Builders of small production cells need a floor-mounted six-axis industrial robot arm to load machines, assemble small parts and dispense. It works indoors beside people's aisles and other machines, often in rows, so it must be slim and light enough to re-site with a small hoist. The servo drives (200 V class) and the controller stand in the buyer's own cabinet. Grippers need twelve signal lines (30 V, 0.5 A) and four 4 mm air lines (0.59 MPa), carried inside the arm. If a programming error drives axis 1, 2 or 3 past its range at full speed and load, the arm must stop it mechanically. Small spare parts may be spoiled.

| Need | Target or limit |
|---|---|
| Volume | 600 a year |
| Payload | 11.3 kg |
| Reach, axis 1 to wrist centre | 901.9 mm |
| Axis 1 | ±170°, 300°/s |
| Axis 2 | 135° forward, 100° back, 225°/s |
| Axis 3 | 66° down, 210° up, 330°/s |
| Axis 4 | ±190°, 450°/s |
| Axis 5 | ±125°, 420°/s |
| Axis 6 | ±360°, 720°/s |
| Load moment, axes 4 / 5 / 6 | 20.45 / 20.45 / 10.8 N m |
| Repeatability | ±0.03 mm |
| Mass | 50 kg at most |
| Base with connectors, unplugged | 250 x 350 mm at most |
| Width of the moving arm | 290 mm at most |
| Floor fixing | four M10 on a 165 mm square |
| Tool flange | ISO 9409-1-31.5-4-M5 |
| Protection, surroundings | IP40, 0 to 40 °C |

## Design

### What the load asks of each axis

The link lengths come first: axis 2 (J2) stands 25 mm ahead of J1 and 400 mm up, the upper arm is 455, and the wrist centre lies 420 ahead of J3 and 40 above it. Stretched out, that gives 25 + 455 + √(420² + 40²) = 901.9 mm.

The payload weighs 111 N. With the full 20.45 N m at the wrist it asks 111 × 0.877 + 20.45 = 118 N m of J2. I estimate 85 N m more for the links, so 203 in all. The same sum at J3 gives 67 + 18 = 85 N m. J1 carries no gravity, but bringing the payload alone to 300°/s in 0.5 s takes 11.3 × 0.982² × 5.24 / 0.5 = 114 N m.

### Where the motors go in a slim arm with cables inside

| Choice | Taken | Loses |
|---|---|---|
| J1 | hollow reducer, motor beside it on a belt | motor on the axis: it blocks the centre, and 16 leads must loop outside through 340° |
| J2 | motor on the axis, inside the arm's drum | motor outside the cheek: 94 + 116 = 210 mm from the middle, where 145 is allowed |
| J3 | motor across the arm, 195 mm below the axis, on a belt | motor on the axis outside the tine: 77 + 108 = 185 mm |
| J2, J3, J5 supports | fork with a second bearing | one-sided joint: the reducer's bearing takes all tilting, and the cables lose their hollow journal |
| Links | sand castings | milled from solid: no cutter reaches the closed hollows; welded sheet: the bearing rings and curved boxes become many pieces |

The fork pays at J2. J1's 304 N m peak reaches it as tilting, and over about 150 mm between the bearings that is a pair of 2 kN forces.

### Torque against speed

The motors stop at 6000 rpm, which caps the ratios. At J4, 100:1 would need 7500 rpm. At J2, 100:1 would give only 2.39 × 100 × 0.75 = 179 N m.

| Axis | Motor | Ratio with belt | rpm at full speed | Needed, N m | Drive rated / peak, N m | Reducer's average limit, N m |
|---|---|---|---|---|---|---|
| J1 | 750 W | 100 | 5000 | 114 and the arm's inertia | 165 / 304 | 167 |
| J2 | 750 W | 120 | 4500 | 203 | 215 / 459 | 281 |
| J3 | 400 W | 100 | 5500 | 85 | 95 / 178 | 113 |
| J4 | 150 W | 80 | 6000 | 20.8 with the wrist's own weight | 27 / 74 | 47 |
| J5 | 150 W | 80 | 5600 | 20.8 with the wrist's own weight | 24 / 51 | 33 |
| J6 | 100 W | 50 | 6000 | 10.8 | 10.8 / 23 | 18 |

All reducers are strain wave units with their own crossed roller bearings, chosen for repeatability. Each motor has a brake and a 23-bit absolute encoder. J2 and J3 can exceed their reducers' ratings at 2000 rpm (178 and 82 N m) when held stretched out. They stay under the average limits, at some cost in life.

### Stopping a runaway axis

- **J1:** a 12 mm pin in the turntable meets a tapered steel post at 80 mm radius. The drive's peak is 304 / 0.08 = 3.8 kN there, which the post springs back from. In a crash of about 285 J it bends and is renewed.
- **J2:** two acetal buffers, 22 mm across, stand sunk in solid corners of the shoulder. The drive presses one with up to 459 / 0.0704 = 6.5 kN, or 20 MPa over its bored section.
- **J3:** a pin at 63 mm radius carries an acetal collar in a track round the elbow's hub: 178 / 0.063 = 2.8 kN.

### Leads through five joints

The harness climbs a 29 mm tube in the J1 reducer and loops under the shoulder's cover. It enters the drum as a flat band between the J2 motor and its journal. It then passes the J3 journal, the hollow J4 reducer and, thinned to three leads, the J5 journal. Clips, a clamp at J2 and a rubber bush at J5 hold it on either side of the joints, but the clamp misses two leads. The bundle's cables twist hard over short ways, so they are torsion cable for ±450° in 0.5 m. Air and signals end at a sunk panel on the forearm. The encoders' battery sits behind the base's side hatch.

### Materials and processes at 600 a year

| Pieces | Material | Process | What it asks of the shape |
|---|---|---|---|
| Base, shoulder, upper arm, elbow, forearm, wrist | A356, T6 | sand cast, milled | walls of 4 to 5 mm, draft, 2 mm stock on seats |
| Side covers, elbow cap | PC-ABS V0 | injection moulded | 3 mm walls; screw notches open outward |
| Turntable, J2 journal | 7075 | turned | the turntable's rim and recess in one chucking |
| J2 output plate, J3 and J5 journals | C45 | turned | |
| Stop post | 42CrMo4 | turned, hardened, ground | taper, so that it bends along its length |
| J2 adapter, J6 sleeve, two joint rings | 6061 | turned | both pilots in one chucking on the first two |
| Hollow pulleys | 6063 | sawn from toothed bar, bored | |
| Motor plates; clamp rings | S235; C45 | laser cut; pilots milled | flat |
| Tension blocks | 6061 | sawn, drilled | |
| Cable tubes, buffers | acetal | turned | |
| J2 cable guide; shoe | acetal | moulded; laser cut | |
| Closing plates; gaskets | 5052; NBR | laser cut; die cut | flat |
| Battery board | FR4 | etched, assembled | |

The covers grow more than the castings. Over 297 mm between screws and 20 K the difference is about 0.28 mm, so M4 screws get 4.8 mm holes.

Motors, reducers, belts, bearings, seals, connectors and screws are bought.

### Building it and getting back in

Build from the floor up: J1 reducer, turntable, shoulder, then the J1 motor from below. The J2 motor and reducer go in as one unit through the drive-side cheek. Elbow, forearm and wrist follow, then the harness and the covers. Belts are tensioned by sliding the motor plates. The J2, J3 and J6 motors have short leads to sockets under the covers, so a motor comes out without pulling the harness. The J1 motor comes out downward, so the robot must first leave its floor bolts.

### Check against the brief

| Target | Verdict |
|---|---|
| 600 a year | processes chosen for it; not costed |
| Payload 11.3 kg | not shown yet; J2 has 12 N m in hand, but the links' 85 N m is an estimate. It must be summed from the pieces before release, and J2 needs a stronger drive if it passes 97 N m |
| Reach | met, 901.9 mm |
| Ranges | met; the J1 stop meets at ±171.4°, the J2 buffers just past its range, the J3 track ends 0.3° past its range; J4 to J6 are set to theirs, without stops |
| Speeds | met; J4 and J6 use the full 6000 rpm |
| Load moments | met: 27, 24 and 10.8 N m; J6 has no margin |
| Repeatability | to be tested |
| Mass | 45 kg specified, against 50; the pieces must still be summed, with the thicker lip. The elbow takes an M6 lifting eye for the hoist |
| Base | met, 219 x 312 mm over screws and latch levers |
| Width | met, 257 mm over the shoulder covers |
| Floor fixing, tool flange | met; four 11 mm holes on a 165 mm square, four M5 on a 31.5 mm circle |
| Cabinet drives, air and signals | met; the motors are 200 V, and inside run twelve cores for 30 V and 0.5 A and four 4 mm tubes on 10 bar (1 MPa) unions |
| IP40 | to be tested; the ring at J4 is 8.3 mm wide and leaves a gap of 0.7 mm, where 8 mm would leave 1.0 mm, which is the probe's size |
| 0 to 40 °C | to be tested |
| Mechanical stops | missed at J2 and J3, where a crash can reach the castings, until the first two weak spots below are mended; J1 to be tested |

Weak spots, all still open:

- In a full-speed J3 crash the forearm can land on the upper arm before the collar is fully crushed. The upper arm's saddle must be lowered, and the J3 motor close under it moved out of the way, until the collar takes the whole crash; how far has to be worked out, and it may cost the arm some stiffness.
- A full-speed J2 crash may overstress the thin lip round the shoulder's bearing seat, so the shoulder is inspected afterwards. The shoulder is no small spare part: the lip must be thickened to bear the crash, by an amount still to be worked out, and adds some weight.
- J2 has a bearing at each side and little play. I estimate that a 0.09 mm offset between them loads the support bearing with 3 kN. The life of both bearings under it must be worked out, and the output plate's 0.1 mm play cut if it falls short.
- At the J2 clamp the two 5 mm leads lie in a single layer beside the double one, so the clamp does not grip them. Its shoe must get a step of 2.3 mm there.

The model that follows still has the old saddle, J3 motor position, lip and shoe. I will not release it until all four are changed.

design.py (build123d, millimetres) builds the pieces and their assembly, and ends with product, the parts list, where each made piece names the folder of its shop programs. Its other words: bodies: what moves as one, the first standing still; joins: how the copies of a body hold; joints: a tree, each at 0 in the pose drawn; couples: gears, screws, belts and cables; cables: drawn only; order: each copy with the way it comes from, and how far; show: about six seconds of the product at work; stands: false if it is held, hung or bolted down; mounted: what a wall, door or bench holds; yearly: how many are made in a year; spec: the ratings, loads, sizes and flows of such a product; drives: what moves each axis; tools: tool points with their payload; tolerances: datums, sizes and fits that matter, by piece. Part 1 of 5:

FILE: design.py
"""The links are drawn with the arm pointing to -y, the drives on the -x side and the cables on the +x side; FLOOR then turns the arm to -x."""

import functools
import itertools
import math
from collections import namedtuple

from build123d import *


# ---------------------------------------------------------------- skeleton
J2_AHEAD, J2_HEIGHT = 25, 400
ARM_LENGTH = 455
ELBOW_OFFSET = 40
FOREARM_LENGTH = 420
WRIST_LENGTH = 80
J2 = Vector(0, -J2_AHEAD, J2_HEIGHT)
J3 = J2 + Vector(0, 0, ARM_LENGTH)
J5 = J3 + Vector(0, -FOREARM_LENGTH, ELBOW_OFFSET)

# ---------------------------------------------------------------- shop sizes
STOCK = 2  # left on a casting's faces and bores for machining
DRAFT = 1.5  # degrees
BLEND = 2  # radius at the root of a cast boss
LEAD_IN = 0.5  # chamfer at every seat and spigot
SLIP, BIG_SLIP = 0.04, 0.12  # a pilot is this much under its bore; the second where it need not run true, and where a journal must find its bearing
PRESS = 0.1  # a ring is this much over its bore
PIN_GRIP = 0.03  # a pressed pin's hole is this much under size
FLOAT = 0.4  # a support bearing is pressed to the shoulder of its journal, and its outer ring slides to this far from the floor of its seat
PRINT = 22  # a core stands this far out of its casting
PITCH = {2.5: 0.45, 3: 0.5, 4: 0.7, 5: 0.8, 6: 1, 8: 1.25, 10: 1.5, 12: 1.75}
TAP_DRILL = {2.5: 2.05, 3: 2.5, 4: 3.3, 5: 4.2, 6: 5, 8: 6.8, 10: 8.5}
CLEAR = {2.5: 2.9, 3: 3.4, 4: 4.5, 5: 5.5, 6: 6.6, 8: 9, 10: 11}
HEAD = {3: 5.5, 4: 7, 5: 8.5, 6: 10, 8: 13, 10: 16}  # ISO 4762
HEAD_ROOM = {3: 6, 4: 8, 5: 10, 6: 11, 8: 14, 10: 18}
KEY = {3: 2.5, 4: 3, 5: 4, 6: 5, 8: 6, 10: 8}
DRILL_POINT = 140

# ---------------------------------------------------------------- moulded covers
COVER_WALL, BOSS_WALL, COVER_SEAT = 3, 2.4, 3.5  # the screws' heads bear this far above the joint face
INNER_R, ROOT_R = 2.5, 1  # between a cover's walls, and at the root of a boss
COVER_HOLE = {3: 3.6, 4: 4.8}  # ISO 273 coarse, so that a cover can grow on its link
NOTCH_LONG, NOTCH_HIGH = 24, 40  # a screw stands in a notch that is open to the side
GATE_RELIEF = (14, 3, 0.6)  # width, corner radius and depth of the pocket in a link that takes the scar of its cover's gate
INSERT_LONG, INSERT_WALL, INSERT_SUNK, INSERT_ROOM = 6, 0.5, 1, 1  # brass heat-set inserts, how deep they are sunk, and the room under them

# ---------------------------------------------------------------- bought units
# Flanges, pilots and shafts are those of the standard frames; the bodies are the short ones that are built for robots
Motor = namedtuple("Motor", "watts torque frame flange circle screw screws pilot pilot_high shaft shaft_long key end_tap stator brake encoder encoder_d grams")
MOTOR_80 = Motor(750, 2.39, 80, 8, 90, 6, 4, 70, 3, 19, 35, 6, 6, 60, 32, 24, 56, 2700)
MOTOR_60 = Motor(400, 1.27, 60, 7, 70, 5, 4, 50, 3, 14, 30, 5, 5, 56, 30, 22, 48, 1500)
MOTOR_40 = Motor(100, 0.32, 40, 5, 46, 4, 2, 30, 2.5, 8, 22, 3, 3, 44, 24, 16, 32, 550)
MOTOR_40_LONG = MOTOR_40._replace(watts=150, torque=0.48, stator=56, grams=680)
PLUG_HIGH, PLUG_NOSE = 5.5, 3  # a motor's angled plugs, and how deep they sit in their sockets
END_TAP_DEEP = 2.5  # diameters of thread in the end of a motor's shaft

# Strain wave units, seen from the flange's seat (z = 0): the output face at out_z, the flange from low to high, the case from back to front.
# J1 and J4 are stock hollow units. The others are built for robots, with stock gear sets in cases that are sized to the links
Reducer = namedtuple("Reducer", "size ratio flange_d low high circle screw screws front_d front back_d back out_d out_z out_circle out_screw out_screws out_deep in_d in_z bore grams")
J1_GEAR = Reducer(32, 80, 147, 0, 11, 132, 5, 12, 115, 21, 115, -32.5, 97, 25, 72, 5, 12, 7.5, 54, -39.5, 36, 4360)
J2_GEAR = Reducer(32, 120, 138, 0, 12, 125, 6, 12, 113, 53, 90, -3, 78, 57, 55, 10, 8, 15, 0, 0, 0, 3200)
J3_GEAR = Reducer(25, 80, 107, -10, 0, 96, 5, 10, 86, 32, 70, -15, 58, 36, 40, 8, 8, 12, 14, -33, 0, 1600)
J4_GEAR = Reducer(20, 80, 95, 0, 8, 84, 3, 12, 74, 15, 74, -25.5, 62, 19, 46, 4, 8, 6, 34, -32.5, 21, 1334)
J5_GEAR = Reducer(20, 80, 72, -5, 0, 65, 3, 12, 56, 10.5, 58, -9, 40, 14, 31, 4, 8, 6.5, 8, -17, 0, 430)
J6_GEAR = Reducer(17, 50, 70, 0, 22, 62, 3, 12, 54, 31, 40, -2, 40, 36, 31.5, 5, 4, 8, 0, 0, 0, 560)
INPUT_SCREWS, INPUT_DEEP = {J1_GEAR: (45, 4), J4_GEAR: (27.5, 3)}, 4.5  # circle, thread and depth of the six holes in a hollow input shaft
TOOL_RECESS_D, TOOL_RECESS_DEEP, TOOL_PIN_D = 20, 4, 5  # ISO 9409-1-31.5-4-M5
DOWEL, DOWEL_IN, DOWEL_R = (4, 14), 7, {J2_GEAR: 34.5, J3_GEAR: 26, J5_GEAR: 9}  # a diamond pin clocks each of these outputs, midway between two screws; it is pressed into the piece that the output drives
END_SCREWS = {J2_GEAR: (17, 4, 12), J6_GEAR: (16, 2, 8)}  # where the motor's shaft ends, the floor of the wave generator that is screwed to it, and the way for that screw
FLANGE_PLUG, PLUG_RING = (8, 1, 8, 12, 3), (8, 11.5, 1)  # DIN 908 thread, pitch, length, collar and its height; on its copper ring it shuts that way in J6, flush with the tool recess
PLUG_SEAT = J6_GEAR.out_z - TOOL_RECESS_DEEP - FLANGE_PLUG[4] - PLUG_RING[2]
J6_SCREW_STEP, J6_JACK_DEEP = 20, 6  # the screws of J6 stand in four threes, this many degrees apart, with a jacking thread between each two groups

Belt = namedtuple("Belt", "pitch wide teeth motor_teeth gear_teeth")
J1_BELT, J3_BELT, J4_BELT, J5_BELT = Belt(5, 15, 72, 32, 40), Belt(5, 10, 105, 24, 30), Belt(3, 9, 84, 44, 44), Belt(3, 6, 120, 28, 28)
Tooth = namedtuple("Tooth", "land groove deep tip high back")  # HTD: pitch line over the pulley; radius and depth of a groove; tip radius; the belt's tooth, and its back over the pitch line
TOOTH = {5: Tooth(0.57, 1.56, 2.16, 0.48, 2.06, 1.1), 3: Tooth(0.38, 0.91, 1.28, 0.3, 1.17, 0.8)}

Bearing = namedtuple("Bearing", "bore outer wide grip groove clip grams")  # with its journal's oversize (m5) and the groove and thickness of its retaining ring
J2_BEARING, J3_BEARING, J5_BEARING = Bearing(120, 150, 16, 0.025, 117.6, 2.5, 560), Bearing(80, 100, 10, 0.02, 76.5, 2.5, 150), Bearing(50, 65, 7, 0.015, 47, 2, 52)
SNAP_RING_WIDE, BORE_RING_GROOVE = 4, 152.6  # J2 has plain snap rings on its journal and in its bore, J3 and J5 have DIN 471 circlips


def centres(belt):
    """Distance between the pulleys of a belt."""
    free, step = (belt.teeth - (belt.motor_teeth + belt.gear_teeth) / 2) * belt.pitch, (belt.gear_teeth - belt.motor_teeth) * belt.pitch / math.pi
    return (free + math.sqrt(free**2 - 2 * step**2)) / 4


# ---------------------------------------------------------------- base: origin on the floor, on J1
FOOT_X, FOOT_Y, FOOT_R, FOOT_HIGH, FOOT_EDGE_R = 212, 208, 20, 15, 2
FOOT_BOLTS, FOOT_RELIEF, FOOT_RELIEF_WIDE = 165, 3, 138  # four M10 bolts on a square
FOOT_DOWELS = [(-97, -70), (97, 76)]
BARREL_R, BARREL_TOP_R, BARREL_HIGH, BASE_WALL, BASE_BLEND = 103, 99.5, 199, 5, 5
NECK_R, NECK_BORE, NECK_TOP = 95, 177, 213.2  # it runs 0.8 under the shoulder's skirt
BASE_PLUG = (0, -99.8, 188)
DECK_UNDER, DECK_TOP = 180, 194
HATCH_X, HATCH_LOW_HALF, HATCH_HIGH_HALF, HATCH_EAVE, HATCH_RIDGE, HATCH_R = 107, 59, 53, 155, 163, 9
HATCH_SCREWS = [(-52, 21), (52, 21), (-46, 148), (46, 148)]
BOX_HALF, BOX_TOP_HALF, BOX_HIGH, BOX_R, BOX_REAR = 67, 63, 188, 22, 161
BOX_ROOM = (60, BOX_REAR - 10.5)  # the hollow of the rear box, along y
BOX_WINDOW = (98, 146, 95)  # width, height, middle
BOX_SCREWS = [(y, z) for y in (-56, 56) for z in (16, 96)] + [(-50, 174), (50, 174)]
FLOOR_SEAT, FLOOR_D, FLOOR_OPEN_D, FLOOR_HALF, FLOOR_REAR = 6, 198, 176, 63, 157  # the bottom plate
FLOOR_SCREWS = [(93.5 * math.cos(math.radians(a)), 93.5 * math.sin(math.radians(a))) for a in (0, 40, 140, 180, 240, 300)] + [(-50, 151), (50, 151)]
J1_MOTOR_Y, J1_SHELF, J1_BELT_Z = centres(J1_BELT), 130, 145.5
J1_SLOTS = [(x, y) for x in (-46, 46) for y in (-20, 20)]  # about the motor
J1_BLOCK, J1_LEDGE = (41.5, -51), 5  # the tension block, and the thickness of its ledge, over which the belt runs
TABLE_D, TABLE_UNDER, TABLE_TOP, TABLE_CIRCLE, TABLE_SCREWS, TABLE_HEADS = 176, 216, 229, 160, 8, 6
# The J1 stop: 1.4 degrees past either end of the range a pin in the turntable meets a post of 42CrMo4 at 32 HRC, which springs back from the drive's 3.8 kN.
# A crash at full speed, reach and load brings 285 J with the rotor. The post bends at 10 to 11 kN and takes 330 J in 32 mm; it then lies 35 degrees
# over against the end of its slot in the deck, still 10 up the pin, and is renewed
STOP_R, STOP_PIN, STOP_PIN_Z, STOP_SLOT = 80, (12, 50), DECK_TOP + 2, (16.6, 22.5)  # the slot's width, and its degrees to either side
POST_D, POST_TIP_D, POST_FOOT, POST_ROOT, POST_TOP, POST_BOSS = 16, 12, 83, 135, TABLE_UNDER - 1, (32, 58)
SHEET, THIN_SHEET = 3, 2
GASKET_FREE, GASKET = 1.5, 1.2  # as cut, and squeezed by 20%

# ---------------------------------------------------------------- shoulder: origin on J1, at the height of J2
SKIRT, CHEEK_IN, CHEEK_OUT, SHOULDER_WALL = -186, 66, 94, 5
# z, x of the corners, x of the sides' bulge, front (middle, corner), rear (middle, corner)
SHOULDER_ROWS = [(-190, 79, 95, -95.5, -52, 95.5, 52), (-156, 98, 108, -100, -48, 98, 48), (-110, 98, 108, -104, -76, 92, 60),
                 (-55, 98, 108, -111, -101, 79, 66), (-20, 98, 108, -117, -113, 70.5, 66.5), (0, 98, 108, -118.5, -116, 68.5, 66)]
SHOULDER_SADDLE = [(-135, -177), (5, -94), (120, -101)]  # y, z of the floor between the cheeks
SHOULDER_SADDLE_R = 16
# The J2 stops: just past either end of the range the arm meets an acetal buffer, which springs back from the drive's 6 kN. A crash at full speed, reach and load
# brings 124 J: the buffer is crushed by 4 at 33 to 38 kN before the castings meet, and is renewed. Each stands sunk in a solid corner of the saddle
J2_RANGE, J2_BUFFER, J2_BUFFER_SEAT_D, J2_BUFFER_TILT = (-100, 135), (22, 20, 8), 25, 30  # diameter, height, and the height under its screw
J2_BUFFER_SEATS = [("front saddle", (41, -32.4, -128)), ("+Z", (41, 64, -108.2))]
J2_BUFFER_BLOCKS = [((23, 72), (-62, -14), (-162, -100)), ((23, 76), (47, 100), (-128, -90)), ((32, 50), (50, 100), (-160, -120))]  # they stand on the ring
V_FACE_D, V_FACE_X = 166, -65  # the raised and machined ring on which the V-ring runs
COVER_FOOT = -156
COVER_R, COVER_LEAN = 91, 6  # the cover's round top, and the draft of its lip
COVER_CORNERS = [(-84, -100, 150), (-52, COVER_FOOT, 14), (52, COVER_FOOT, 14), (66, -93, 300)]  # y, z and radius, from the front round to the rear
# z, front and rear of the lip and its x, x of the crease and of the crown, width of the bevel
SHOULDER_COVER_ROWS = [(-160, -52, 52, 96.5, 100, 107, 9), (-135, -63, 57, 97.5, 107, 113.5, 14), (-110, -79, 62, 98.5, 113, 119.5, 20), (-82, -91, 66, 100, 118, 124, 25),
                       (-50, -103, 66, 103, 121, 127, 27), (-20, -114, 66, 105, 122, 128, 28), (0, -116, 66, 105, 122, 128, 28)]
CREASE_R = 8
SHOULDER_COVER_SCREWS = [(-25, 86), (-110, -8), (60, -8), (-83, -86), (58, -86), (-46, -147), (46, -147)]
LUGS, LUG_D, LUG_X = [(-29.5, -167), (29.5, -167)], 16, 113  # for the transport frame
PLUG_AT, PLUG_D, PLUG_X = (-80, -161), 12, 56
J2_PLATE_D, J2_PLATE_X, J2_PLATE_THICK, J2_PLATE_CIRCLE, J2_PLATE_SCREWS, J2_PASS_D = 160, -84, 10, 150, 16, 140
J2_BEARING_X, J2_LIP_D = 69, 143
J2_BORE_RING_X = J2_BEARING_X + J2_BEARING.wide + FLOAT  # the outer ring floats between this ring and the floor of its seat
SHOULDER_RING = 19  # the ring that stands on the turntable
ZERO_SLOT = (16, 4, 2)  # a pair of these takes the gauge that sets an axis to zero

# ---------------------------------------------------------------- upper arm: origin on J2
DRUM_R, WAIST_HALF, DRUM_X, ARM_WALL, ARM_EDGE_R = 84, 58, 63, 5, 5
TINE_R, TINE_IN, TINE_OUT = 64, 65, 97
HEEL, HEEL_R, FLARE_R = (9, 262), 50, 32  # the round lower end of the tines
WAIST_FRONT_R, WAIST_REAR_R = 300, 950
ARM_PARTING, ARM_DRAFT = 36, 1.1  # the crease down the arm
ARM_SADDLE, ARM_SADDLE_R, ARM_RIDGE_R = [(-86, 179), (-8, 335), (90, 271)], 25, 10  # its edges clear the forearm all through the range of J3, however J4 stands
ARM_BOSSES, ARM_BOSS_D, ARM_BOSS_X = [(-50, 96), (53, 96), (-30, 191), (52, 191)], 11, 63
ARM_COVER_ROWS = [(94.5, 0, 0), (100, 1.2, 0.8), (106, 6, 3.8), (112, 14.5, 9.5), (116, 25, 17)]  # x, inset from the tine's outline at its tip and at its heel
ARM_COVER_SCREWS = [(0, 513.5), (9, 216.8), (-52, 409), (57, 409), (-42, 312), (55, 312)]
ARM_COVER_TAPS = [(-25, 485), (25, 485)]
J2_WEB_X, J2_WEB_THICK, J2_WEB_D, J2_MOTOR_X, J2_RING_D = -22, 18, 112, -9, 146
J2_JOURNAL_D, J2_JOURNAL_X, J2_JOURNAL_PLAY, J2_JOURNAL_BORE, J2_JOURNAL_CIRCLE, J2_JOURNAL_SCREWS = 123, 61, 0.3, 106, 112, 12
SOCKET_WAY = (18, 5)  # width and depth of the notch through which the user lead's M12 socket passes the J2 motor
ARM_STRUT = [((24, 60), (-90, 90), (91, 104)), ((25, 60), (-90, -47), (73, 103)), ((25, 60), (53, 90), (92, 118))]  # it joins the two pads that meet the J2 buffers
TINE_PLATE, J3_SEAT, J3_BELT_X = 6, -77, -102
J3_MOTOR = (HEEL[0], ARM_LENGTH - math.sqrt(centres(J3_BELT) ** 2 - HEEL[0] ** 2))
J3_SLOTS, J3_BLOCK = [(-36, 2), (36, 2), (-22, 40), (22, 40)], 55  # about the motor
J3_BEARING_X, J3_LIP_D = 75, 94
# The J3 stop: a pin in a boss of the tine carries an acetal collar, which runs in a track round the elbow's hub and springs back from the drive's 2.8 kN. A crash at
# full speed and load brings 59 J: the collar is crushed by 5.5 at about 11 kN, which the pin's seat bears, and the pin is drawn back to renew it. Downward, the
# forearm lands on the saddle before the crush is over, unless J4 stands square
J3_RANGE, J3_STOP_R, J3_STOP_ANGLE, J3_STOP_PIN, J3_STOP_BOSS_D = (-210, 66), 63, 45, (12, 40), 26  # the pin stands this many degrees below the rear
J3_BUFFER, J3_TRACK, J3_PIN_END, PULL_THREAD = (26, 10), (26.6, 9), -54.5, 6  # diameter and length; width and depth; where the pin ends; the thread in it
J3_ZERO_R, ARM_SOCKETS = 54.5, (TINE_IN + TINE_PLATE + 3, -22, 340)  # where a gauge pin sets J3 to zero, and the seat of the J2 and J3 lead sockets

# ---------------------------------------------------------------- elbow: origin on J3
ELBOW_FRONT, ELBOW_REAR, ELBOW_WALL, HUB_R, HUB_X = -88, 63, 4.5, 65, 63
# y, half width, top, bottom, radius of the upper and of the lower edges
ELBOW_ROWS = [(-93, 50, 90, -10, 49, 49), (-80, 50.2, 90.4, -19, 48, 41), (-54, 51, 91.2, -56, 44, 17), (-43, 51.5, 91.6, -62, 42, 15), (0, 52, 92.6, -65, 34, 15), (65, 52, 94, -66, 26, 15)]
CAP_ROWS = [(61, 52.1, 94.4, -66.1, 26, 15), (68, 51, 90, -65.3, 26, 15), (84, 46, 74, -60, 26, 16), (100, 39, 52, -49, 26, 18)]
CAP_SCREWS = [(-37, 77), (37, 77), (-39, -53), (39, -53)]
EYE_Y, EYE_D, EYE_TOP, EYE_DEEP = -53, 20, 95, 14.5  # boss for a lifting eye, DIN 580 M6
RING_D, RING_WIDE = 101, 8.3  # it leaves 0.7 to the forearm, which keeps out the 1.0 probe of IP40
J3_JOURNAL_D, J3_JOURNAL_CIRCLE, J3_JOURNAL_SCREWS, J3_WAY_D, J3_WALL_X = 85, 63, 6, 54, -33
J4_SEAT, J4_FLANGE_WALL, J4_PAD, J4_BELT_Y = ELBOW_FRONT, 14, -29, -39.5
J4_MOTOR_Z, J4_SLOTS = ELBOW_OFFSET - centres(J4_BELT), [(-27, -21), (27, -21)]
J4_DRAW, J4_DRAW_GRIP = (0, J4_PAD + 2.5, -61), 8.5  # the screw that draws the J4 motor plate down

# ---------------------------------------------------------------- forearm: origin on the wrist centre
FOREARM_END, FORK_IN, FORK_OUT, FOREARM_WALL, FORE_COVER_END = 323, 38, 48, 4.5, 273
# y, crown, x and z of the upper edge and its radius, x and z of the cover's edge and its radius
FOREARM_ROWS = [(0, 46.5, 52.5, 45, 6, 64.5, 28, 12), (60, 51.5, 52.5, 50, 6, 64.5, 31.5, 12), (135, 55.5, 52.5, 53.5, 6, 64.5, 34, 12), (210, 56, 52, 54, 7, 64, 34, 13),
                (273, 54, 46, 51.5, 16, 60, 30, 22), (305, 51.4, 27, 50.6, 39, 52, 23, 41), (327, 50.2, 21, 49.7, 47, 50, 20.6, 47)]
FORK_WALL_Y, FORK_WALL_HALF, FORK_SCOOP, FORK_BLEND = 67, 28, 1.1, 7
FORK_WINDOW = (52, 51, 20)  # a driver reaches the J4 output screws through it
FORK_SCREWS = [(x, z) for x in (-25, 25) for z in (-21, 21)]
FORE_COVER_SCREWS = [(y, side * z) for y, z in ((-13, 39), (120, 47), (254, 46)) for side in (-1, 1)]
FORE_COVER_TAPS = [(42, -22.5), (42, 22.5)]
FORE_PLUGS, FORE_PLUG_Z, FORE_PLUG_WASHER = [(-34, 114), (34, 114)], 53.5, (6.4, 12, 1.6)
FORE_TAP, ROOT_TAP, FORE_TAP_D = (42, 268, 47), (29, 314, 39.5), 7  # floors of the sunk threads for the user's brackets: a pair above, and two pairs below
FORE_WEB, CABLE_WEB_X, DRIVE_WEB_X = 5, 39, -32  # side webs make the forearm a closed box
HAND_WINDOW, MOTOR_WINDOW = (230, 60, 60), (5, 54, 46)  # middle, length and height; the second is about the J5 motor
FORE_SOCKET = (CABLE_WEB_X + FORE_WEB, 190, 14)  # the seat of the J6 lead socket
PANEL_Y, PANEL_Z, PANEL_SIZE = 198, 38, (52, 78)  # the user's sunk panel
PANEL_SCREWS = [(x, y) for x in (-20, 20) for y in (-30, 30)]
J4_WALL, J4_WAY_D, J4_TUBE_SEAT, J4_HEADS_ROOM = 8.5, 34, (37, 2.5), (92, 3)
J5_SEAT, J5_PAD, J5_BELT_X, J5_MOTOR_Y = -43, -38, -56, centres(J5_BELT)
J5_SLOTS, J5_BLOCK = [(y, z) for y in (-11, 11) for z in (-29, 29)], -31  # about the motor
J5_BEARING_X, J5_LIP_D = 41, 61

# ---------------------------------------------------------------- wrist: origin on the wrist centre
WRIST_R, WRIST_HALF, WRIST_WALL, NOSE_R, NOSE_Y = 41, 36, 4, 35.5, -35
TAIL_Y, TAIL_R = 21, 33
WRIST_PLUG_X, WRIST_PLUG_ANGLE, WRIST_PAD = -17, 56, (12, 1.5)  # under the nose, on a pad of this width and height
J5_WALL_X, J5_JOURNAL_D, J5_JOURNAL_CIRCLE, J5_JOURNAL_SCREWS, J5_WAY_D = -22, 54, 38, 4, 30
J5_WASHER, J5_HEADS_D, J5_HEADS_X = (8, 0.8), 8.5, -25.3  # the output screws' captive washers, and their counterbores, which pass the far wall too
J6_SEAT = J6_GEAR.out_z - WRIST_LENGTH
J6_MOTOR_Y, SLEEVE_SPIGOT_D = -38, 57

# ---------------------------------------------------------------- cable clips: body, bundle, the screw's seat, and the turn about it
Clip = namedtuple("Clip", "body d way at turn")
# Each is a little smaller than its bundle, and there is one on either side of every joint that the harness crosses, but for the wrist's side of J5.
BASE_CLIP, SHOULDER_CLIP, ARM_CLIP = Clip("base", 18, "-Z", (8, -74, 102), 90), Clip("shoulder", 18, "+X", (74, -12, -102), 90), Clip("upper arm", 18, "+X", (78, 30, 330), 0)
ELBOW_CLIP, FOREARM_CLIP, CHEEK_CLIP = Clip("elbow", 16, "+Y", (28, 58, 31), -45), Clip("forearm", 15, "+X", (-9, 248, -15.5), -90), Clip("forearm", 8, "+X", (44, 150, 42), 90)
CLIP_LEDGE = 13  # the thickness of the ledge that holds the clip in the base
CLIP_POST = (5, 20, 8, 8)  # thread, length, stud and flats of the standoff that holds the forearm clip on the J4 axis

# ---------------------------------------------------------------- earth screws: body, the bare seat, and the turn of each lug on it
Earth = namedtuple("Earth", "body way at turns")
SHOULDER_EARTH, ARM_EARTH, ELBOW_EARTH = Earth("shoulder", "+X", (CHEEK_OUT, 2, -77), (200,)), Earth("upper arm", "+X", (78, 36, 382), (-90,)), Earth("elbow", "+Y", (-30, 58, 58), (0,))
FOREARM_EARTH, WRIST_EARTH = Earth("forearm", "+X", (45, 190, 36), (0, 180)), Earth("wrist", "-Y", (20.5, 36, -12), (90,))
BASE_EARTH = Earth("base", "-Z", (0, 150, 14), (135,))  # sunk in the sill of the rear window, over the bottom plate
EARTHS, EARTH_BOSS_D, EARTH_DEEP = (SHOULDER_EARTH, ARM_EARTH, ELBOW_EARTH, FOREARM_EARTH, WRIST_EARTH, BASE_EARTH), 11, 8

PLATE, BLOCK, BLOCK_SCREWS, JACK_HIGH = 5, (21, 8, 7), 13, 3.5  # motor plates and tension blocks
CLAMP_RINGS = {J3_GEAR: (53, 27, 2), J4_GEAR: (55, 37, 2)}  # steel rings spread the output screws' heads over the castings


# ================================================================ helpers
WAY = {"+X": (1, 0, 0), "-X": (-1, 0, 0), "+Y": (0, 1, 0), "-Y": (0, -1, 0), "+Z": (0, 0, 1), "-Z": (0, 0, -1)}
WAY["front saddle"] = tuple(Vector(0, 0, 1).rotate(Axis.X, J2_BUFFER_TILT))
WAY["chin"] = tuple(Vector(0, -1, 0).rotate(Axis.X, WRIST_PLUG_ANGLE))
UP = (Align.CENTER, Align.CENTER, Align.MIN)
SIDES = ((1, "+X"), (-1, "-X"))


def frame(way, at=(0, 0, 0)):
    """A plane at a point that looks along way; its x is the piece's y on faces along X, else the piece's x."""
    x, z = Vector((0, 1, 0) if "X" in way else (1, 0, 0)), Vector(WAY[way])
    return Plane(at, x - z * x.dot(z), z)


def circle_of(way, at, d, count, start=0):
    """Points on a bolt circle."""
    return [tuple(frame(way, at).from_local_coords((d / 2 * math.cos(a), d / 2 * math.sin(a), 0))) for a in (math.radians(start + 360 * k / count) for k in range(count))]


def rounded(corners):
    """A closed outline through corners (x, y, z, radius)."""
    points, ends, edges = [Vector(c[:3]) for c in corners], [], []
    for k, p in enumerate(points):
        a, b, r = (points[k - 1] - p).normalized(), (points[(k + 1) % len(points)] - p).normalized(), corners[k][3]
        half = math.acos(a.dot(b)) / 2
        ends.append((p + a * r / math.tan(half), p + (a + b).normalized() * r * (1 / math.sin(half) - 1), p + b * r / math.tan(half)))
    for k, arc in enumerate(ends):
        if corners[k][3]:
            edges.append(Edge.make_three_point_arc(*arc))
        edges.append(Edge.make_line(arc[2], ends[(k + 1) % len(ends)][0]))
    return Wire(edges)


def row_at(rows, s):
    """The row at s, on curves that pass through the given rows and never overshoot them."""
    rates = [[(v - u) / (b[0] - a[0]) for u, v in zip(a, b)] for a, b in zip(rows, rows[1:])]
    slopes = [rates[0], *([2 * p * q / (p + q) if p * q > 0 else 0 for p, q in zip(a, b)] for a, b in zip(rates, rates[1:])), rates[-1]]
    k = min(max(sum(r[0] <= s for r in rows) - 1, 0), len(rows) - 2)
    h = rows[k + 1][0] - rows[k][0]
    t = (s - rows[k][0]) / h
    return [(1 + 2 * t) * (1 - t) ** 2 * a + t * (1 - t) ** 2 * h * p + t * t * (3 - 2 * t) * b + t * t * (t - 1) * h * q for a, b, p, q in zip(rows[k], rows[k + 1], slopes[k], slopes[k + 1])]


def lofted(section, rows, count, first=None, last=None):
    """A smooth solid through evenly spaced sections."""
    first, last = rows[0][0] if first is None else first, rows[-1][0] if last is None else last
    return Solid.make_loft([section(*row_at(rows, first + (last - first) * k / (count - 1))) for k in range(count)])


def round_end(section, keep, axis):
    """Closes a loft with half a turn of its last section about an axis that lies in it."""
    return Solid.revolve(Face(section).split(keep).faces()[0], 180, axis)


def slab(x, y, z, r=0):
    """A block between pairs of coordinates, with all its edges rounded by r."""
    (x0, x1), (y0, y1), (z0, z1) = sorted(x), sorted(y), sorted(z)
    block = Solid.make_box(x1 - x0, y1 - y0, z1 - z0, Plane((x0, y0, z0)))
    return block.fillet(r, block.edges()) if r else block


def peg(way, at, d, long, draft=0.0):
    """A round boss or core that runs from a point along way."""
    narrow = d / 2 - long * math.tan(math.radians(draft))
    return Solid.make_cone(d / 2, narrow, long, frame(way, at)) if draft else Solid.make_cylinder(d / 2, long, frame(way, at))


def turned(profile, plane=Plane.XY):
    """A solid of revolution about the plane's z, from (radius, z) corners."""
    return Solid.revolve(Face(Wire.make_polygon([plane.from_local_coords((r, 0, z)) for r, z in profile])), 360, Axis(plane.origin, plane.z_dir))


def window(way, at, wide, high, r, long):
    """A core of rounded rectangular section that runs from a point along way."""
    corners = [frame(way, at).from_local_coords((u * wide / 2, v * high / 2, 0)) for u, v in ((1, 1), (-1, 1), (-1, -1), (1, -1))]
    return Solid.extrude(Face(rounded([(*c, r) for c in corners])), Vector(WAY[way]) * long)


def egg(big, big_r, small, small_r, x):
    """The outline round two circles (y, z) in the plane at x."""
    a, b = Vector(x, *big), Vector(x, *small)
    along = (b - a).normalized()
    across, lean = Vector(0, -along.Z, along.Y), (big_r - small_r) / (b - a).length
    left, right = (along * lean + across * side * math.sqrt(1 - lean**2) for side in (1, -1))
    return Wire([Edge.make_three_point_arc(a + left * big_r, a - along * big_r, a + right * big_r), Edge.make_line(a + right * big_r, b + right * small_r),
                 Edge.make_three_point_arc(b + right * small_r, b + along * small_r, b + left * small_r), Edge.make_line(b + left * small_r, a + left * big_r)])


def draft_wedge(way, at):
    """Takes off what lies beyond a cast face that crosses the parting at x = 0, and leaves the face 1.4 higher there than 60 to either side."""
    corners = [frame(way, at).from_local_coords((x, -120, z)) for x, z in ((0, 1.4), (120, -1.4), (120, 30), (-120, 30), (-120, -1.4))]
    return Solid.extrude(Face(Wire.make_polygon(corners)), frame(way).y_dir * 240)


def fork_gap(half, floor, top, r):
    """The room between the cheeks of a fork: a U of that half width over a floor through (y, z) points."""
    lean = math.tan(math.radians(DRAFT)) * half
    return Solid.make_loft([rounded([(0, y, z, 0), (half, y, z + lean, r), (half, y, top, 0), (0, y, top + lean, 0), (-half, y, top, 0), (-half, y, z + lean, r)]) for y, z in floor], ruled=True)


# What is machined. Each feature looks along way, and at is the middle of its mouth.
Facing = namedtuple("Facing", "name way at wide high deep")  # open all round
Pocket = namedtuple("Pocket", "name way at wide high r deep")
Bore = namedtuple("Bore", "name way at d deep cored fit", defaults=(0, False))  # cored: the hole that is there already; a fit has a lead-in
Groove = namedtuple("Groove", "name way at d wide deep")  # round, in a face
Recess = namedtuple("Recess", "name way at d wide bore")  # a groove in a bore; at lies in its upper flank
Slot = namedtuple("Slot", "name way at radius wide deep start end")  # an arc about at, between two angles
Holes = namedtuple("Holes", "name way at kind d deep through", defaults=(False,))  # at: points; kind: drill, sink (flat floor), ream or tap


def drilled_depth(holes):
    """How deep the drill's full diameter goes."""
    return holes.deep + (0 if holes.through else {"tap": 2 * PITCH.get(holes.d, 1), "ream": 1}.get(holes.kind, 0))


def slot_arcs(slot, wide):
    """The outline of a slot of that width, as four arcs through three points each."""
    def at(angle, out, along=0.0):
        return frame(slot.way, slot.at).from_local_coords(Vector(slot.radius + out, along).rotate(Axis.Z, angle))

    a, middle, b, r = slot.start, (slot.start + slot.end) / 2, slot.end, wide / 2
    return [(at(a, r), at(middle, r), at(b, r)), (at(b, r), at(b, 0, r), at(b, -r)), (at(b, -r), at(middle, -r), at(a, -r)), (at(a, -r), at(a, 0, -r), at(a, r))]


def cutters(feature):
    """What a feature takes away."""
    f, out = feature, Vector(WAY[feature.way])
    if isinstance(f, Facing):
        return [window(f.way, Vector(f.at) - out * f.deep, f.wide, f.high, 0, f.deep + 1)]
    if isinstance(f, Pocket):
        return [window(f.way, Vector(f.at) - out * f.deep, f.wide, f.high, f.r - 0.01, f.deep + 0.2)]
    if isinstance(f, Slot):
        return [Solid.extrude(Face(Wire([Edge.make_three_point_arc(*(p - out * f.deep for p in arc)) for arc in slot_arcs(f, f.wide)])), out * (f.deep + 0.1))]
    r = f.d / 2
    if isinstance(f, Recess):
        return [peg(f.way, Vector(f.at) - out * f.wide, f.d, f.wide)]
    if isinstance(f, Groove):
        return [turned([(r - f.wide / 2, -f.deep), (r + f.wide / 2, -f.deep), (r + f.wide / 2, 0.1), (r - f.wide / 2, 0.1)], frame(f.way, f.at))]
    if isinstance(f, Bore):
        mouth = [(r, -LEAD_IN), (r + LEAD_IN + 0.1, 0.1)] if f.fit else [(r, 0.1)]
        return [turned([(0, -f.deep), (r, -f.deep), *mouth, (0, 0.1)], frame(f.way, f.at))]
    if f.through or f.kind == "sink":
        profile = [(0, -f.deep - 0.5 * f.through), (r, -f.deep - 0.5 * f.through)]
    else:
        core = {"tap": TAP_DRILL.get(f.d, f.d) / 2, "ream": r - 0.1}.get(f.kind, r)
        profile = [(0, -drilled_depth(f) - core / math.tan(math.radians(DRILL_POINT / 2))), (core, -drilled_depth(f))] + [(core, -f.deep), (r, -f.deep)] * (core < r)
    return [turned([*profile, (r, 0.5), (0, 0.5)], frame(f.way, p)) for p in f.at]


def machine(features):
    """Cuts features into the part that is being built."""
    if features:
        add([cutter for feature in features for cutter in cutters(feature)], mode=Mode.SUBTRACT, clean=False)


def clip_thread(clip):
    return 5 if clip.d > 12 else 4


def clip_hole(clip):
    return Holes("cable clip", clip.way, [clip.at], "tap", clip_thread(clip), 2 * clip_thread(clip) - 1.5)


def earth_boss(earth, long):
    return peg(earth.way, Vector(earth.at) - Vector(WAY[earth.way]) * long, EARTH_BOSS_D, long + STOCK)


def earth_cuts(earth):
    """The boss is spot faced, and kept free of paint."""
    top = Vector(earth.at) + Vector(WAY[earth.way]) * STOCK
    return [Holes("earth seat", earth.way, [tuple(top)], "sink", EARTH_BOSS_D + 3, STOCK), Holes("earth screw", earth.way, [earth.at], "tap", 5, EARTH_DEEP)]


def zero_slot(way, at, long, deep, along_x=False):
    wide = ZERO_SLOT[1]
    return Pocket("zero slot", way, at, *((long, wide) if along_x else (wide, long)), wide / 2, deep)


def gate_relief(way, at):
    wide, r, deep = GATE_RELIEF
    return Pocket("relief for the cover's gate", way, at, wide, wide, r, deep)


def dowel_at(g, way, at):
    """The place of an output's dowel, on a face that looks the way that the output does."""
    return circle_of(way, at, 2 * DOWEL_R[g], 1, 180 / g.out_screws)


def screwed_down(name, way, points, thread, seat, high):
    """Counterbored holes: points lie in the joint face, the heads bear at seat above it, and high clears the outside."""
    out = Vector(WAY[way])
    return [Holes(name + " heads", way, [tuple(Vector(p) + out * high) for p in points], "sink", HEAD_ROOM[thread], high - seat),
            Holes(name, way, [tuple(Vector(p) + out * seat) for p in points], "drill", CLEAR[thread], seat, True)]


# A moulded cover looks along way. Its screws and the two ends of its spine lie in the joint face, and each notch opens away from the spine;
# the last few screws (sunk) stand in round recesses. inserts: points on its crown.
Cover = namedtuple("Cover", "way thread screws spine sunk inserts", defaults=(0, ()))


def notch(cover, screw, wide, floor, long=NOTCH_LONG):
    """A drafted slot of that width at the screw's seat, which stands on floor and runs outward from the screw."""
    at, (a, b) = Vector(screw), map(Vector, cover.spine)
    inside = a + (b - a) * min(max((at - a).dot(b - a) / (b - a).length ** 2, 0), 1)
    wide += 2 * (NOTCH_HIGH - COVER_SEAT) * math.tan(math.radians(DRAFT))
    with BuildPart(mode=Mode.PRIVATE) as slot:
        with BuildSketch(Plane(at, at - inside, WAY[cover.way]).offset(NOTCH_HIGH)):
            with Locations((long / 2, 0)):
                SlotCenterToCenter(long, wide) if long else Circle(wide / 2)
        extrude(amount=floor - NOTCH_HIGH, taper=DRAFT)
    return slot.part


def insert_seats(cover):
    return [Vector(p) - Vector(WAY[cover.way]) * INSERT_SUNK for p in cover.inserts]


def cover_outside(cover, skin):
    """The skin less the screws' notches and holes, and the seats of the inserts."""
    out, r, deep = Vector(WAY[cover.way]), cover.thread / 2 + INSERT_WALL, INSERT_LONG + INSERT_ROOM
    with BuildPart(mode=Mode.PRIVATE) as outside:
        add(skin)
        add([notch(cover, p, HEAD_ROOM[cover.thread], COVER_SEAT, NOTCH_LONG * (k < len(cover.screws) - cover.sunk)) for k, p in enumerate(cover.screws)], mode=Mode.SUBTRACT)
        add([peg(cover.way, Vector(p) - out * 2 * STOCK, COVER_HOLE[cover.thread], 2 * STOCK + COVER_SEAT + 1) for p in cover.screws], mode=Mode.SUBTRACT)
        for p in insert_seats(cover):
            add(turned([(0, -deep), (r, -deep), (r, 0), (cover.thread + 0.2, 0), (cover.thread + 0.5, 2 * INSERT_SUNK), (0, 2 * INSERT_SUNK)], frame(cover.way, p)), mode=Mode.SUBTRACT)
    return outside.part


def cover_inside(cover, room):
    """The room less the walls round the notches and the bosses of the inserts."""
    joint, r, deep = frame(cover.way, cover.screws[0]), cover.thread / 2 + INSERT_WALL + BOSS_WALL, INSERT_LONG + INSERT_ROOM + 0.7 * COVER_WALL
    walls = [notch(cover, p, HEAD_ROOM[cover.thread] + 2 * BOSS_WALL, -3 * STOCK) for p in cover.screws]
    bosses = [turned([(0, -deep), (r, -deep), (r + 0.3, INSERT_SUNK), (0, INSERT_SUNK)], frame(cover.way, p)) for p in insert_seats(cover)]
    with BuildPart(mode=Mode.PRIVATE) as inside:
        add(room)
        for features in filter(None, (walls, bosses)):
            add(features, mode=Mode.SUBTRACT)
            fillet([e for e in inside.edges(Select.NEW) if joint.to_local_coords(e.center()).Z > 0], ROOT_R)
    return inside.part


def moulded_cover(cover, skin, room):
    with BuildPart() as shell:
        add(cover_outside(cover, skin))
        add(cover_inside(cover, room), mode=Mode.SUBTRACT)
        split(bisect_by=frame(cover.way, cover.screws[0]))
    return shell.part


# ================================================================ base
def hatch_outline(x, low, inset=0.0):
    half = HATCH_LOW_HALF + (HATCH_LOW_HALF - HATCH_HIGH_HALF) * (FOOT_HIGH - low) / (HATCH_EAVE - FOOT_HIGH) - inset
    eave, foot_r = HATCH_HIGH_HALF - inset, 4 * (low > 0)
    return [(x, -half, low, foot_r), (x, half, low, foot_r), (x, eave, HATCH_EAVE - inset, HATCH_R - inset), (x, 0, HATCH_RIDGE - inset, 240), (x, -eave, HATCH_EAVE - inset, HATCH_R - inset)]


def box_outline(y, low, inset=0.0):
    half, top_half, foot_r = BOX_HALF - inset, BOX_TOP_HALF - inset, 4 * (low > 0)
    return [(-half, y, low, foot_r), (half, y, low, foot_r), (top_half, y, BOX_HIGH - inset, BOX_R - inset), (-top_half, y, BOX_HIGH - inset, BOX_R - inset)]


def leaning(way, level, top):
    """A cast face that has its stock at the height top and leans out below, for draft."""
    out = Vector(WAY[way])
    return Plane(out * (level + STOCK) + Vector(0, 0, top), z_dir=out + Vector(0, 0, 0.02))


@functools.cache
def base_skin():
    with BuildPart() as skin:
        add(turned([(0, 1), (BARREL_R + 0.3, 1), (BARREL_TOP_R, BARREL_HIGH - 1), (BARREL_TOP_R - 1, BARREL_HIGH), (NECK_R + 0.3, BARREL_HIGH), (NECK_R, NECK_TOP + STOCK), (0, NECK_TOP + STOCK)], Plane.XY.rotated((0, 0, 180))))
        add(Solid.extrude(Face(rounded(hatch_outline(60, -STOCK))), (60, 0, 0)).split(leaning("+X", HATCH_X, HATCH_RIDGE), Keep.BOTTOM))
        add(Solid.extrude(Face(rounded(box_outline(40, -STOCK))), (0, 140, 0)).split(leaning("+Y", BOX_REAR, BOX_HIGH), Keep.BOTTOM))
        on_barrel = [e for e in skin.edges().filter_by(GeomType.LINE, reverse=True) if math.hypot(e.center().X, e.center().Y) < BARREL_R]
        fillet([e for e in on_barrel if FOOT_HIGH < e.center().Z < DECK_TOP], BASE_BLEND)  # where the hatch and the rear box leave it
        with BuildPart() as foot:
            with BuildSketch(Plane.XY.offset(-STOCK)):
                RectangleRounded(FOOT_X, FOOT_Y, FOOT_R)
            extrude(amount=FOOT_HIGH + STOCK, taper=DRAFT)
            fillet(foot.edges().group_by(Axis.Z)[-1], FOOT_EDGE_R)
    return skin.part


@functools.cache
def base_room():
    inner, top = BARREL_R - BASE_WALL, BARREL_TOP_R - BASE_WALL
    gear, neck = J1_GEAR.back_d / 2 - STOCK, NECK_BORE / 2 - STOCK
    with BuildPart() as room:
        add(turned([(0, -PRINT), (FLOOR_OPEN_D / 2 - 1, -PRINT), (FLOOR_OPEN_D / 2, -STOCK), (FLOOR_OPEN_D / 2, FOOT_HIGH), (inner, FOOT_HIGH + 8), (top, DECK_UNDER - 6), (top - 6, DECK_UNDER),
                    (gear, DECK_UNDER), (gear, DECK_TOP + STOCK), (neck - 2.5, DECK_TOP + STOCK), (neck, NECK_TOP + STOCK), (neck - 1.5, NECK_TOP + PRINT), (0, NECK_TOP + PRINT)]))  # the neck thickens toward the deck, which feeds it
        add(Solid.extrude(Face(rounded(box_outline(BOX_ROOM[0], -STOCK, BASE_WALL))), (0, BOX_ROOM[1] - BOX_ROOM[0], 0)) - peg("+Z", (0, 0, DECK_UNDER), 2 * top + 2, 20))
        with BuildSketch(frame("-Z", (0, 0, -STOCK))):  # the print under the rear box
            with Locations((0, -sum(BOX_ROOM) / 2)):
                Rectangle(2 * (BOX_HALF - BASE_WALL), BOX_ROOM[1] - BOX_ROOM[0])
        extrude(amount=PRINT - STOCK, taper=3)
        add(window("+Y", (0, 130, BOX_WINDOW[2]), *BOX_WINDOW[:2], 14, 50).split(leaning("+Y", BOX_REAR, BOX_HIGH), Keep.BOTTOM))
        add(window("+X", (70, 0, 85), 84, 116, 14, 50).split(leaning("+X", HATCH_X, HATCH_RIDGE), Keep.BOTTOM))
        for side in (-1, 1):
            add(slab((side * 38, side * 110), (55, J1_MOTOR_Y + 30), (J1_SHELF - STOCK, J1_SHELF + 12), 3), mode=Mode.SUBTRACT)  # shelves for the motor
            add(slab((side * 43, side * 70), (144, 170), (-PRINT - 5, 17), 3), mode=Mode.SUBTRACT)  # bosses for the bottom plate
        add([slab((x, 66), y, (J1_SHELF - STOCK, J1_SHELF + J1_LEDGE), 1) for x, y in ((30, (32, 53)), (39, (45, 62)))], mode=Mode.SUBTRACT)  # ledge for the tension block
        add(slab((BASE_CLIP.at[0] - 9, BASE_CLIP.at[0] + 9), (-110, -54), (BASE_CLIP.at[2], BASE_CLIP.at[2] + CLIP_LEDGE), 2), mode=Mode.SUBTRACT)  # ledge for the cable clip
        add(earth_boss(BASE_EARTH, EARTH_DEEP), mode=Mode.SUBTRACT)
        add(slab((-110, POST_BOSS[0] / 2 - STOP_R), (-POST_BOSS[0] / 2, POST_BOSS[0] / 2), (POST_ROOT - POST_BOSS[1], POST_ROOT), 4), mode=Mode.SUBTRACT)  # boss for the stop post
        add(slab((-110, -NECK_BORE / 2 - 1), (-50, 50), (POST_ROOT - POST_BOSS[1] - 10, DECK_UNDER + 6), 3), mode=Mode.SUBTRACT)  # the wall that ties it to the deck
    return room.part


J1_PLATE_SCREWS = [(x, J1_MOTOR_Y + y, J1_SHELF) for x, y in J1_SLOTS]
J1_BLOCK_AT = (J1_BLOCK[0], J1_MOTOR_Y + J1_BLOCK[1], J1_SHELF)

FOOT_HOLES = [(x * FOOT_BOLTS / 2, y * FOOT_BOLTS / 2, 0) for x in (-1, 1) for y in (-1, 1)]
FLOOR_BOLTS = Holes("floor bolts", "-Z", [(x, y, -STOCK) for x, y, _ in FOOT_HOLES], "drill", CLEAR[10], FOOT_HIGH + STOCK, True)
BASE_CUTS = [
    Facing("feet", "-Z", (0, 30, -STOCK), 240, 290, STOCK),
    Pocket("relief between the feet", "-Z", (0, 0, 0), 260, FOOT_RELIEF_WIDE, 10, FOOT_RELIEF),
    Pocket("relief under the rear box", "-Z", (0, 143, 0), 170, 76, 10, FOOT_RELIEF),
    Bore("seat of the bottom plate", "-Z", (0, 0, 0), FLOOR_D + 1, FLOOR_SEAT, FLOOR_OPEN_D - 2),
    Pocket("seat under the rear box", "-Z", (0, FLOOR_REAR - 49.5, 0), 2 * FLOOR_HALF + 1, 100, 10, FLOOR_SEAT),
    Pocket("motor shelves", "-Z", (0, J1_MOTOR_Y - 12, J1_SHELF - STOCK), 106, 119, 20, STOCK),
    Holes("floor dowels", "-Z", [(x, y, 0) for x, y in FOOT_DOWELS], "ream", 6, FOOT_HIGH, True),
    Holes("bottom plate screws", "-Z", [(x, y, FLOOR_SEAT) for x, y in FLOOR_SCREWS], "tap", 4, 7.5),
    Bore("earth seat", "-Z", (*BASE_EARTH.at[:2], FLOOR_SEAT), EARTH_BOSS_D + 2, BASE_EARTH.at[2] - FLOOR_SEAT),
    Holes("earth screw", "-Z", [BASE_EARTH.at], "tap", 5, EARTH_DEEP, True),
    Facing("neck", "+Z", (0, 0, NECK_TOP + STOCK), 200, 200, STOCK),
    Bore("deck", "+Z", (0, 0, NECK_TOP), NECK_BORE, NECK_TOP - DECK_TOP, J1_GEAR.back_d - 2 * STOCK),
    Bore("J1 reducer seat", "+Z", (0, 0, DECK_TOP), J1_GEAR.back_d, DECK_TOP - DECK_UNDER + 1, J1_GEAR.back_d - 2 * STOCK, True),
    Holes("J1 reducer screws", "+Z", circle_of("+Z", (0, 0, DECK_TOP), J1_GEAR.circle, J1_GEAR.screws), "tap", J1_GEAR.screw, DECK_TOP - DECK_UNDER, True),
    Holes("ways for the turntable's screws", "+Z", circle_of("+Z", (0, 0, DECK_TOP), TABLE_CIRCLE, TABLE_SCREWS, 22.5), "drill", 11, DECK_TOP - DECK_UNDER, True),
    Slot("stop slot", "+Z", (0, 0, DECK_TOP), STOP_R, STOP_SLOT[0], DECK_TOP - DECK_UNDER + 1, 180 - STOP_SLOT[1], 180 + STOP_SLOT[1]),
    Holes("stop post", "+Z", [(-STOP_R, 0, POST_ROOT)], "ream", POST_D, POST_ROOT - POST_FOOT),
    Holes("way to drive the post out", "+Z", [(-STOP_R, 0, POST_FOOT)], "drill", 12, POST_FOOT - POST_ROOT + POST_BOSS[1], True),
    zero_slot("+Z", (0, NECK_R + 4 - ZERO_SLOT[2], NECK_TOP), 8, ZERO_SLOT[0] / 2),
]
BASE_FLANKS = [Facing("hatch", "+X", (HATCH_X + 6, 0, 82), 136, 180, 6), Facing("connector face", "+Y", (0, BOX_REAR + 6, 95), 150, 210, 6)]
BASE_JIG = [
    Holes("hatch screws", "+X", [(HATCH_X, y, z) for y, z in HATCH_SCREWS], "tap", 4, 8),
    Holes("connector plate screws", "+Y", [(x, BOX_REAR, z) for x, z in BOX_SCREWS], "tap", 4, 7),
    Holes("motor plate screws", "-Z", J1_PLATE_SCREWS, "tap", 5, 12, True),
    Holes("tension block screws", "-Z", circle_of("-Z", J1_BLOCK_AT, BLOCK_SCREWS, 2), "tap", 3, J1_LEDGE, True),
    Holes("plug", "-Y", [BASE_PLUG], "tap", 6, 8),
    clip_hole(BASE_CLIP),
]


def make_base():
    with BuildPart() as base:
        add(base_skin())
        add(base_room(), mode=Mode.SUBTRACT)
        machine([FLOOR_BOLTS, *BASE_CUTS, *BASE_FLANKS, *BASE_JIG])
    return base.part


# ================================================================ shoulder and its covers
def shoulder_section(z, corner, bulge, front, front_corner, rear, rear_corner, wall=0.0):
    x, f, r = corner - wall * (z < COVER_FOOT), front_corner + 1.3 * wall, rear_corner - 1.3 * wall
    points = [(x, f), (0, front + wall), (-x, f), (wall - bulge, (f + r) / 2), (-x, r), (0, rear - wall), (x, r), (bulge - wall, (f + r) / 2), (x, f)]
    return Wire([Edge.make_three_point_arc(*((*p, z) for p in points[k:k + 3])) for k in (0, 2, 4, 6)])


def over_j2(section):
    return round_end(section, Plane((0, -J2_AHEAD, 0), z_dir=(0, 1, 0)), Axis((0, -J2_AHEAD, 0), (1, 0, 0)))


@functools.cache
def shoulder_skin():
    with BuildPart() as skin:
        add([lofted(shoulder_section, SHOULDER_ROWS, 13), over_j2(shoulder_section(*SHOULDER_ROWS[-1]))])
        add(draft_wedge("-Z", (0, 0, SKIRT - STOCK)), mode=Mode.SUBTRACT)
        for side, way in SIDES:
            seat = [(side * (CHEEK_OUT + STOCK), -130, COVER_FOOT + STOCK, 0), (side * 130, -130, COVER_FOOT + 1, 0), (side * 130, -130, 120, 0), (side * (CHEEK_OUT + STOCK), -130, 120, 0)]
            add(Solid.extrude(Face(rounded(seat)), (0, 260, 0)), mode=Mode.SUBTRACT)
        add([peg(way, (side * 88, y, z), LUG_D + 1, LUG_X + STOCK - 88, DRAFT) for side, way in SIDES for y, z in LUGS])
        fillet(skin.edges(Select.NEW), BLEND)
    return skin.part


@functools.cache
def shoulder_gap():
    with BuildPart() as gap:
        add(fork_gap(CHEEK_IN, SHOULDER_SADDLE, 112, SHOULDER_SADDLE_R))
        add([peg(way, at, J2_BUFFER_SEAT_D, J2_BUFFER[1], -DRAFT) for way, at in J2_BUFFER_SEATS])
        add(peg("+X", (-CHEEK_IN - 2, -J2_AHEAD, 0), V_FACE_D + 0.5, CHEEK_IN + 2 + V_FACE_X + STOCK, 3), mode=Mode.SUBTRACT)
    return gap.part


@functools.cache
def shoulder_room():
    ring, reach = TABLE_TOP - J2_HEIGHT, CHEEK_OUT + STOCK + 0.3
    inner = functools.partial(shoulder_section, wall=SHOULDER_WALL)
    with BuildPart() as room:
        add(lofted(inner, SHOULDER_ROWS, 9, ring + SHOULDER_RING, -40))
        add(slab((-reach, reach), (-130, 130), (-200, 0)), mode=Mode.INTERSECT)
        add(fork_gap(CHEEK_IN + SHOULDER_WALL + 1, [(y, z - SHOULDER_WALL - 1) for y, z in SHOULDER_SADDLE], 112, SHOULDER_SADDLE_R + SHOULDER_WALL), mode=Mode.SUBTRACT)
        for side, way in SIDES:
            add(peg(way, (side * 60, -J2_AHEAD, 0), 170, 40), mode=Mode.SUBTRACT)  # rings round the bores
            add(slab((side * 87, side * 120), (-130, 130), (-200, COVER_FOOT + 12)), mode=Mode.SUBTRACT)  # the sill under the cover
            add([peg(way, (side * 69, y, z), 10, 31) for y, z in SHOULDER_COVER_SCREWS[3:]], mode=Mode.SUBTRACT)
            add(peg(way, (side * 36, *PLUG_AT), 22, 60), mode=Mode.SUBTRACT)
            add(peg(way, (side * (CHEEK_IN - 6), -J2_AHEAD, 0), J2_PASS_D - 2 * STOCK + 0.5, CHEEK_OUT - CHEEK_IN + PRINT + 6, DRAFT))
        add([peg("-X", SHOULDER_CLIP.at, 14, 16), peg("+X", (69, *SHOULDER_EARTH.at[1:]), 13, 31)], mode=Mode.SUBTRACT)
        skirt = TABLE_D / 2 - STOCK
        add(turned([(0, SKIRT - PRINT - 5), (skirt, SKIRT - PRINT), (skirt, ring - STOCK), (70, ring - STOCK), (70, ring + SHOULDER_RING + 3), (0, ring + SHOULDER_RING + 3)]))
        add([slab(*block, 4) for block in J2_BUFFER_BLOCKS], mode=Mode.SUBTRACT)
    return room.part


J2_PLATE_HOLES = circle_of("-X", (J2_PLATE_X, -J2_AHEAD, 0), J2_PLATE_CIRCLE, J2_PLATE_SCREWS, 180 / J2_PLATE_SCREWS)
SHOULDER_CUTS = [
    Facing("skirt", "-Z", (0, 0, SKIRT - 2 * STOCK), 220, 220, 2 * STOCK),
    Bore("turntable seat", "-Z", (0, 0, SKIRT), TABLE_D, TABLE_TOP - J2_HEIGHT - SKIRT, 138, True),
    Holes("turntable screws", "-Z", circle_of("+Z", (0, 0, TABLE_TOP - J2_HEIGHT), TABLE_CIRCLE, TABLE_SCREWS, 22.5), "tap", 6, 15),
    Holes("stop pin", "-Z", [(STOP_R, 0, TABLE_TOP - J2_HEIGHT)], "ream", STOP_PIN[0] + SLIP / 2, SHOULDER_RING, True),
    zero_slot("-Z", (0, NECK_R + 4 - ZERO_SLOT[2], SKIRT), 8, ZERO_SLOT[0] / 2),
    *[cut for side, way in SIDES for cut in (
        Pocket("cover seat", way, (side * (CHEEK_OUT + 16), -20, COVER_FOOT + 129.5), 230, 260, 10, 16),
        *[Pocket("transport lug", way, (side * (LUG_X + STOCK), y, z), 24, 24, 10, STOCK) for y, z in LUGS],
        Holes("transport lugs", way, [(side * LUG_X, y, z) for y, z in LUGS], "tap", 8, 14),
        gate_relief(way, (side * CHEEK_OUT, 0, COVER_FOOT + GATE_RELIEF[0] / 2 - 0.5)),
        Holes("cover screws", way, [(side * CHEEK_OUT, y, z) for y, z in SHOULDER_COVER_SCREWS], "tap", 4, 8),
        Holes("plug recess", way, [(side * 80, *PLUG_AT)], "sink", PLUG_D, 80 - PLUG_X),
        Holes("plug", way, [(side * PLUG_X, *PLUG_AT)], "tap", 6, 10))],
    Bore("J2 bearing seat", "+X", (CHEEK_OUT, -J2_AHEAD, 0), J2_BEARING.outer + SLIP, CHEEK_OUT - J2_BEARING_X + FLOAT, J2_PASS_D - 8, True),
    Bore("journal way", "+X", (J2_BEARING_X - FLOAT, -J2_AHEAD, 0), J2_LIP_D, J2_BEARING_X - CHEEK_IN + 1, J2_PASS_D - 8),
    Recess("snap ring's groove", "+X", (J2_BORE_RING_X + J2_BEARING.clip, -J2_AHEAD, 0), BORE_RING_GROOVE, J2_BEARING.clip + 0.15, J2_BEARING.outer),
    earth_cuts(SHOULDER_EARTH)[1],  # on the cover seat
    clip_hole(SHOULDER_CLIP),
    Bore("output plate seat", "-X", (-CHEEK_OUT, -J2_AHEAD, 0), J2_PLATE_D, CHEEK_OUT + J2_PLATE_X, J2_PASS_D - 8, True),
    Bore("reducer way", "-X", (J2_PLATE_X, -J2_AHEAD, 0), J2_PASS_D, -J2_PLATE_X - CHEEK_IN + 1, J2_PASS_D - 8),
    Holes("output plate screws", "-X", J2_PLATE_HOLES, "tap", 5, 11.5),
    zero_slot("-Y", (-CHEEK_IN, -118, 0), ZERO_SLOT[0], ZERO_SLOT[2] + 1, True),
]
V_FACE = Bore("V-ring's face", "+X", (V_FACE_X + STOCK, -J2_AHEAD, 0), V_FACE_D + 2, STOCK)
SHOULDER_JIG = [Holes("buffer screw", way, [at], "tap", 4, 9.5) for way, at in J2_BUFFER_SEATS]


def make_shoulder():
    with BuildPart() as shoulder:
        add(shoulder_skin())
        add(shoulder_gap(), mode=Mode.SUBTRACT)
        add(shoulder_room(), mode=Mode.SUBTRACT)
        machine([*SHOULDER_CUTS, V_FACE, *SHOULDER_JIG])
    return shoulder.part


SHOULDER_COVER = Cover("+X", 4, [(CHEEK_OUT, *p) for p in SHOULDER_COVER_SCREWS], [(CHEEK_OUT, -J2_AHEAD, 0), (CHEEK_OUT, -5, -100)], sunk=2)


def shoulder_cover_section(z, front, rear, lip, crease, crown, bevel):
    """Two bevels that run on past the lip, and the dome between their creases."""
    half, rise, foot, past = (rear - front) / 2 - bevel, 2 * (crown - crease), CHEEK_OUT - 3 * STOCK, 4
    eave, dome_r = lip - past * (crease - lip) / bevel, 0.9 * half * math.hypot(half, rise) / rise
    corners = [(foot, front - past, 0), (eave, front - past, 0), (crease, front + bevel, CREASE_R), (crease + rise, (front + rear) / 2, dome_r),
               (crease, rear - bevel, CREASE_R), (eave, rear + past, 0), (foot, rear + past, 0)]
    return rounded([(x, y, z, r) for x, y, r in corners])


@functools.cache
def shoulder_cover_body(wall=0.0):
    """The outline is drawn up with draft, and the roof is cut on it."""
    low, centre = STOCK + bool(wall), Vector(-J2_AHEAD, 0)
    roof = lofted(shoulder_cover_section, SHOULDER_COVER_ROWS, 11).fuse(over_j2(shoulder_cover_section(*SHOULDER_COVER_ROWS[-1])))
    knee = Vector(COVER_CORNERS[0][:2]) - centre
    front, rear = centre + knee.normalized().rotate(Axis.Z, -math.degrees(math.acos(COVER_R / knee.length))) * COVER_R, centre + Vector(COVER_R, 0)
    with BuildPart() as cover:
        with BuildSketch(Plane.YZ.offset(CHEEK_OUT - low)):
            with BuildLine():
                FilletPolyline(front, *(c[:2] for c in COVER_CORNERS), rear, radius=[c[2] for c in COVER_CORNERS])
                ThreePointArc(rear, centre + Vector(0, COVER_R), front)
            make_face()
            offset(amount=low * math.tan(math.radians(COVER_LEAN)) - wall)
        extrude(amount=NOTCH_HIGH, taper=COVER_LEAN)
        add(roof.moved(Pos(-1.07 * wall, 0, 0)), mode=Mode.INTERSECT)
        if wall:
            fillet(cover.edges(Select.NEW), INNER_R)
    return cover.part


@functools.cache
def make_shoulder_cable_cover():
    return moulded_cover(SHOULDER_COVER, shoulder_cover_body(), shoulder_cover_body(COVER_WALL))
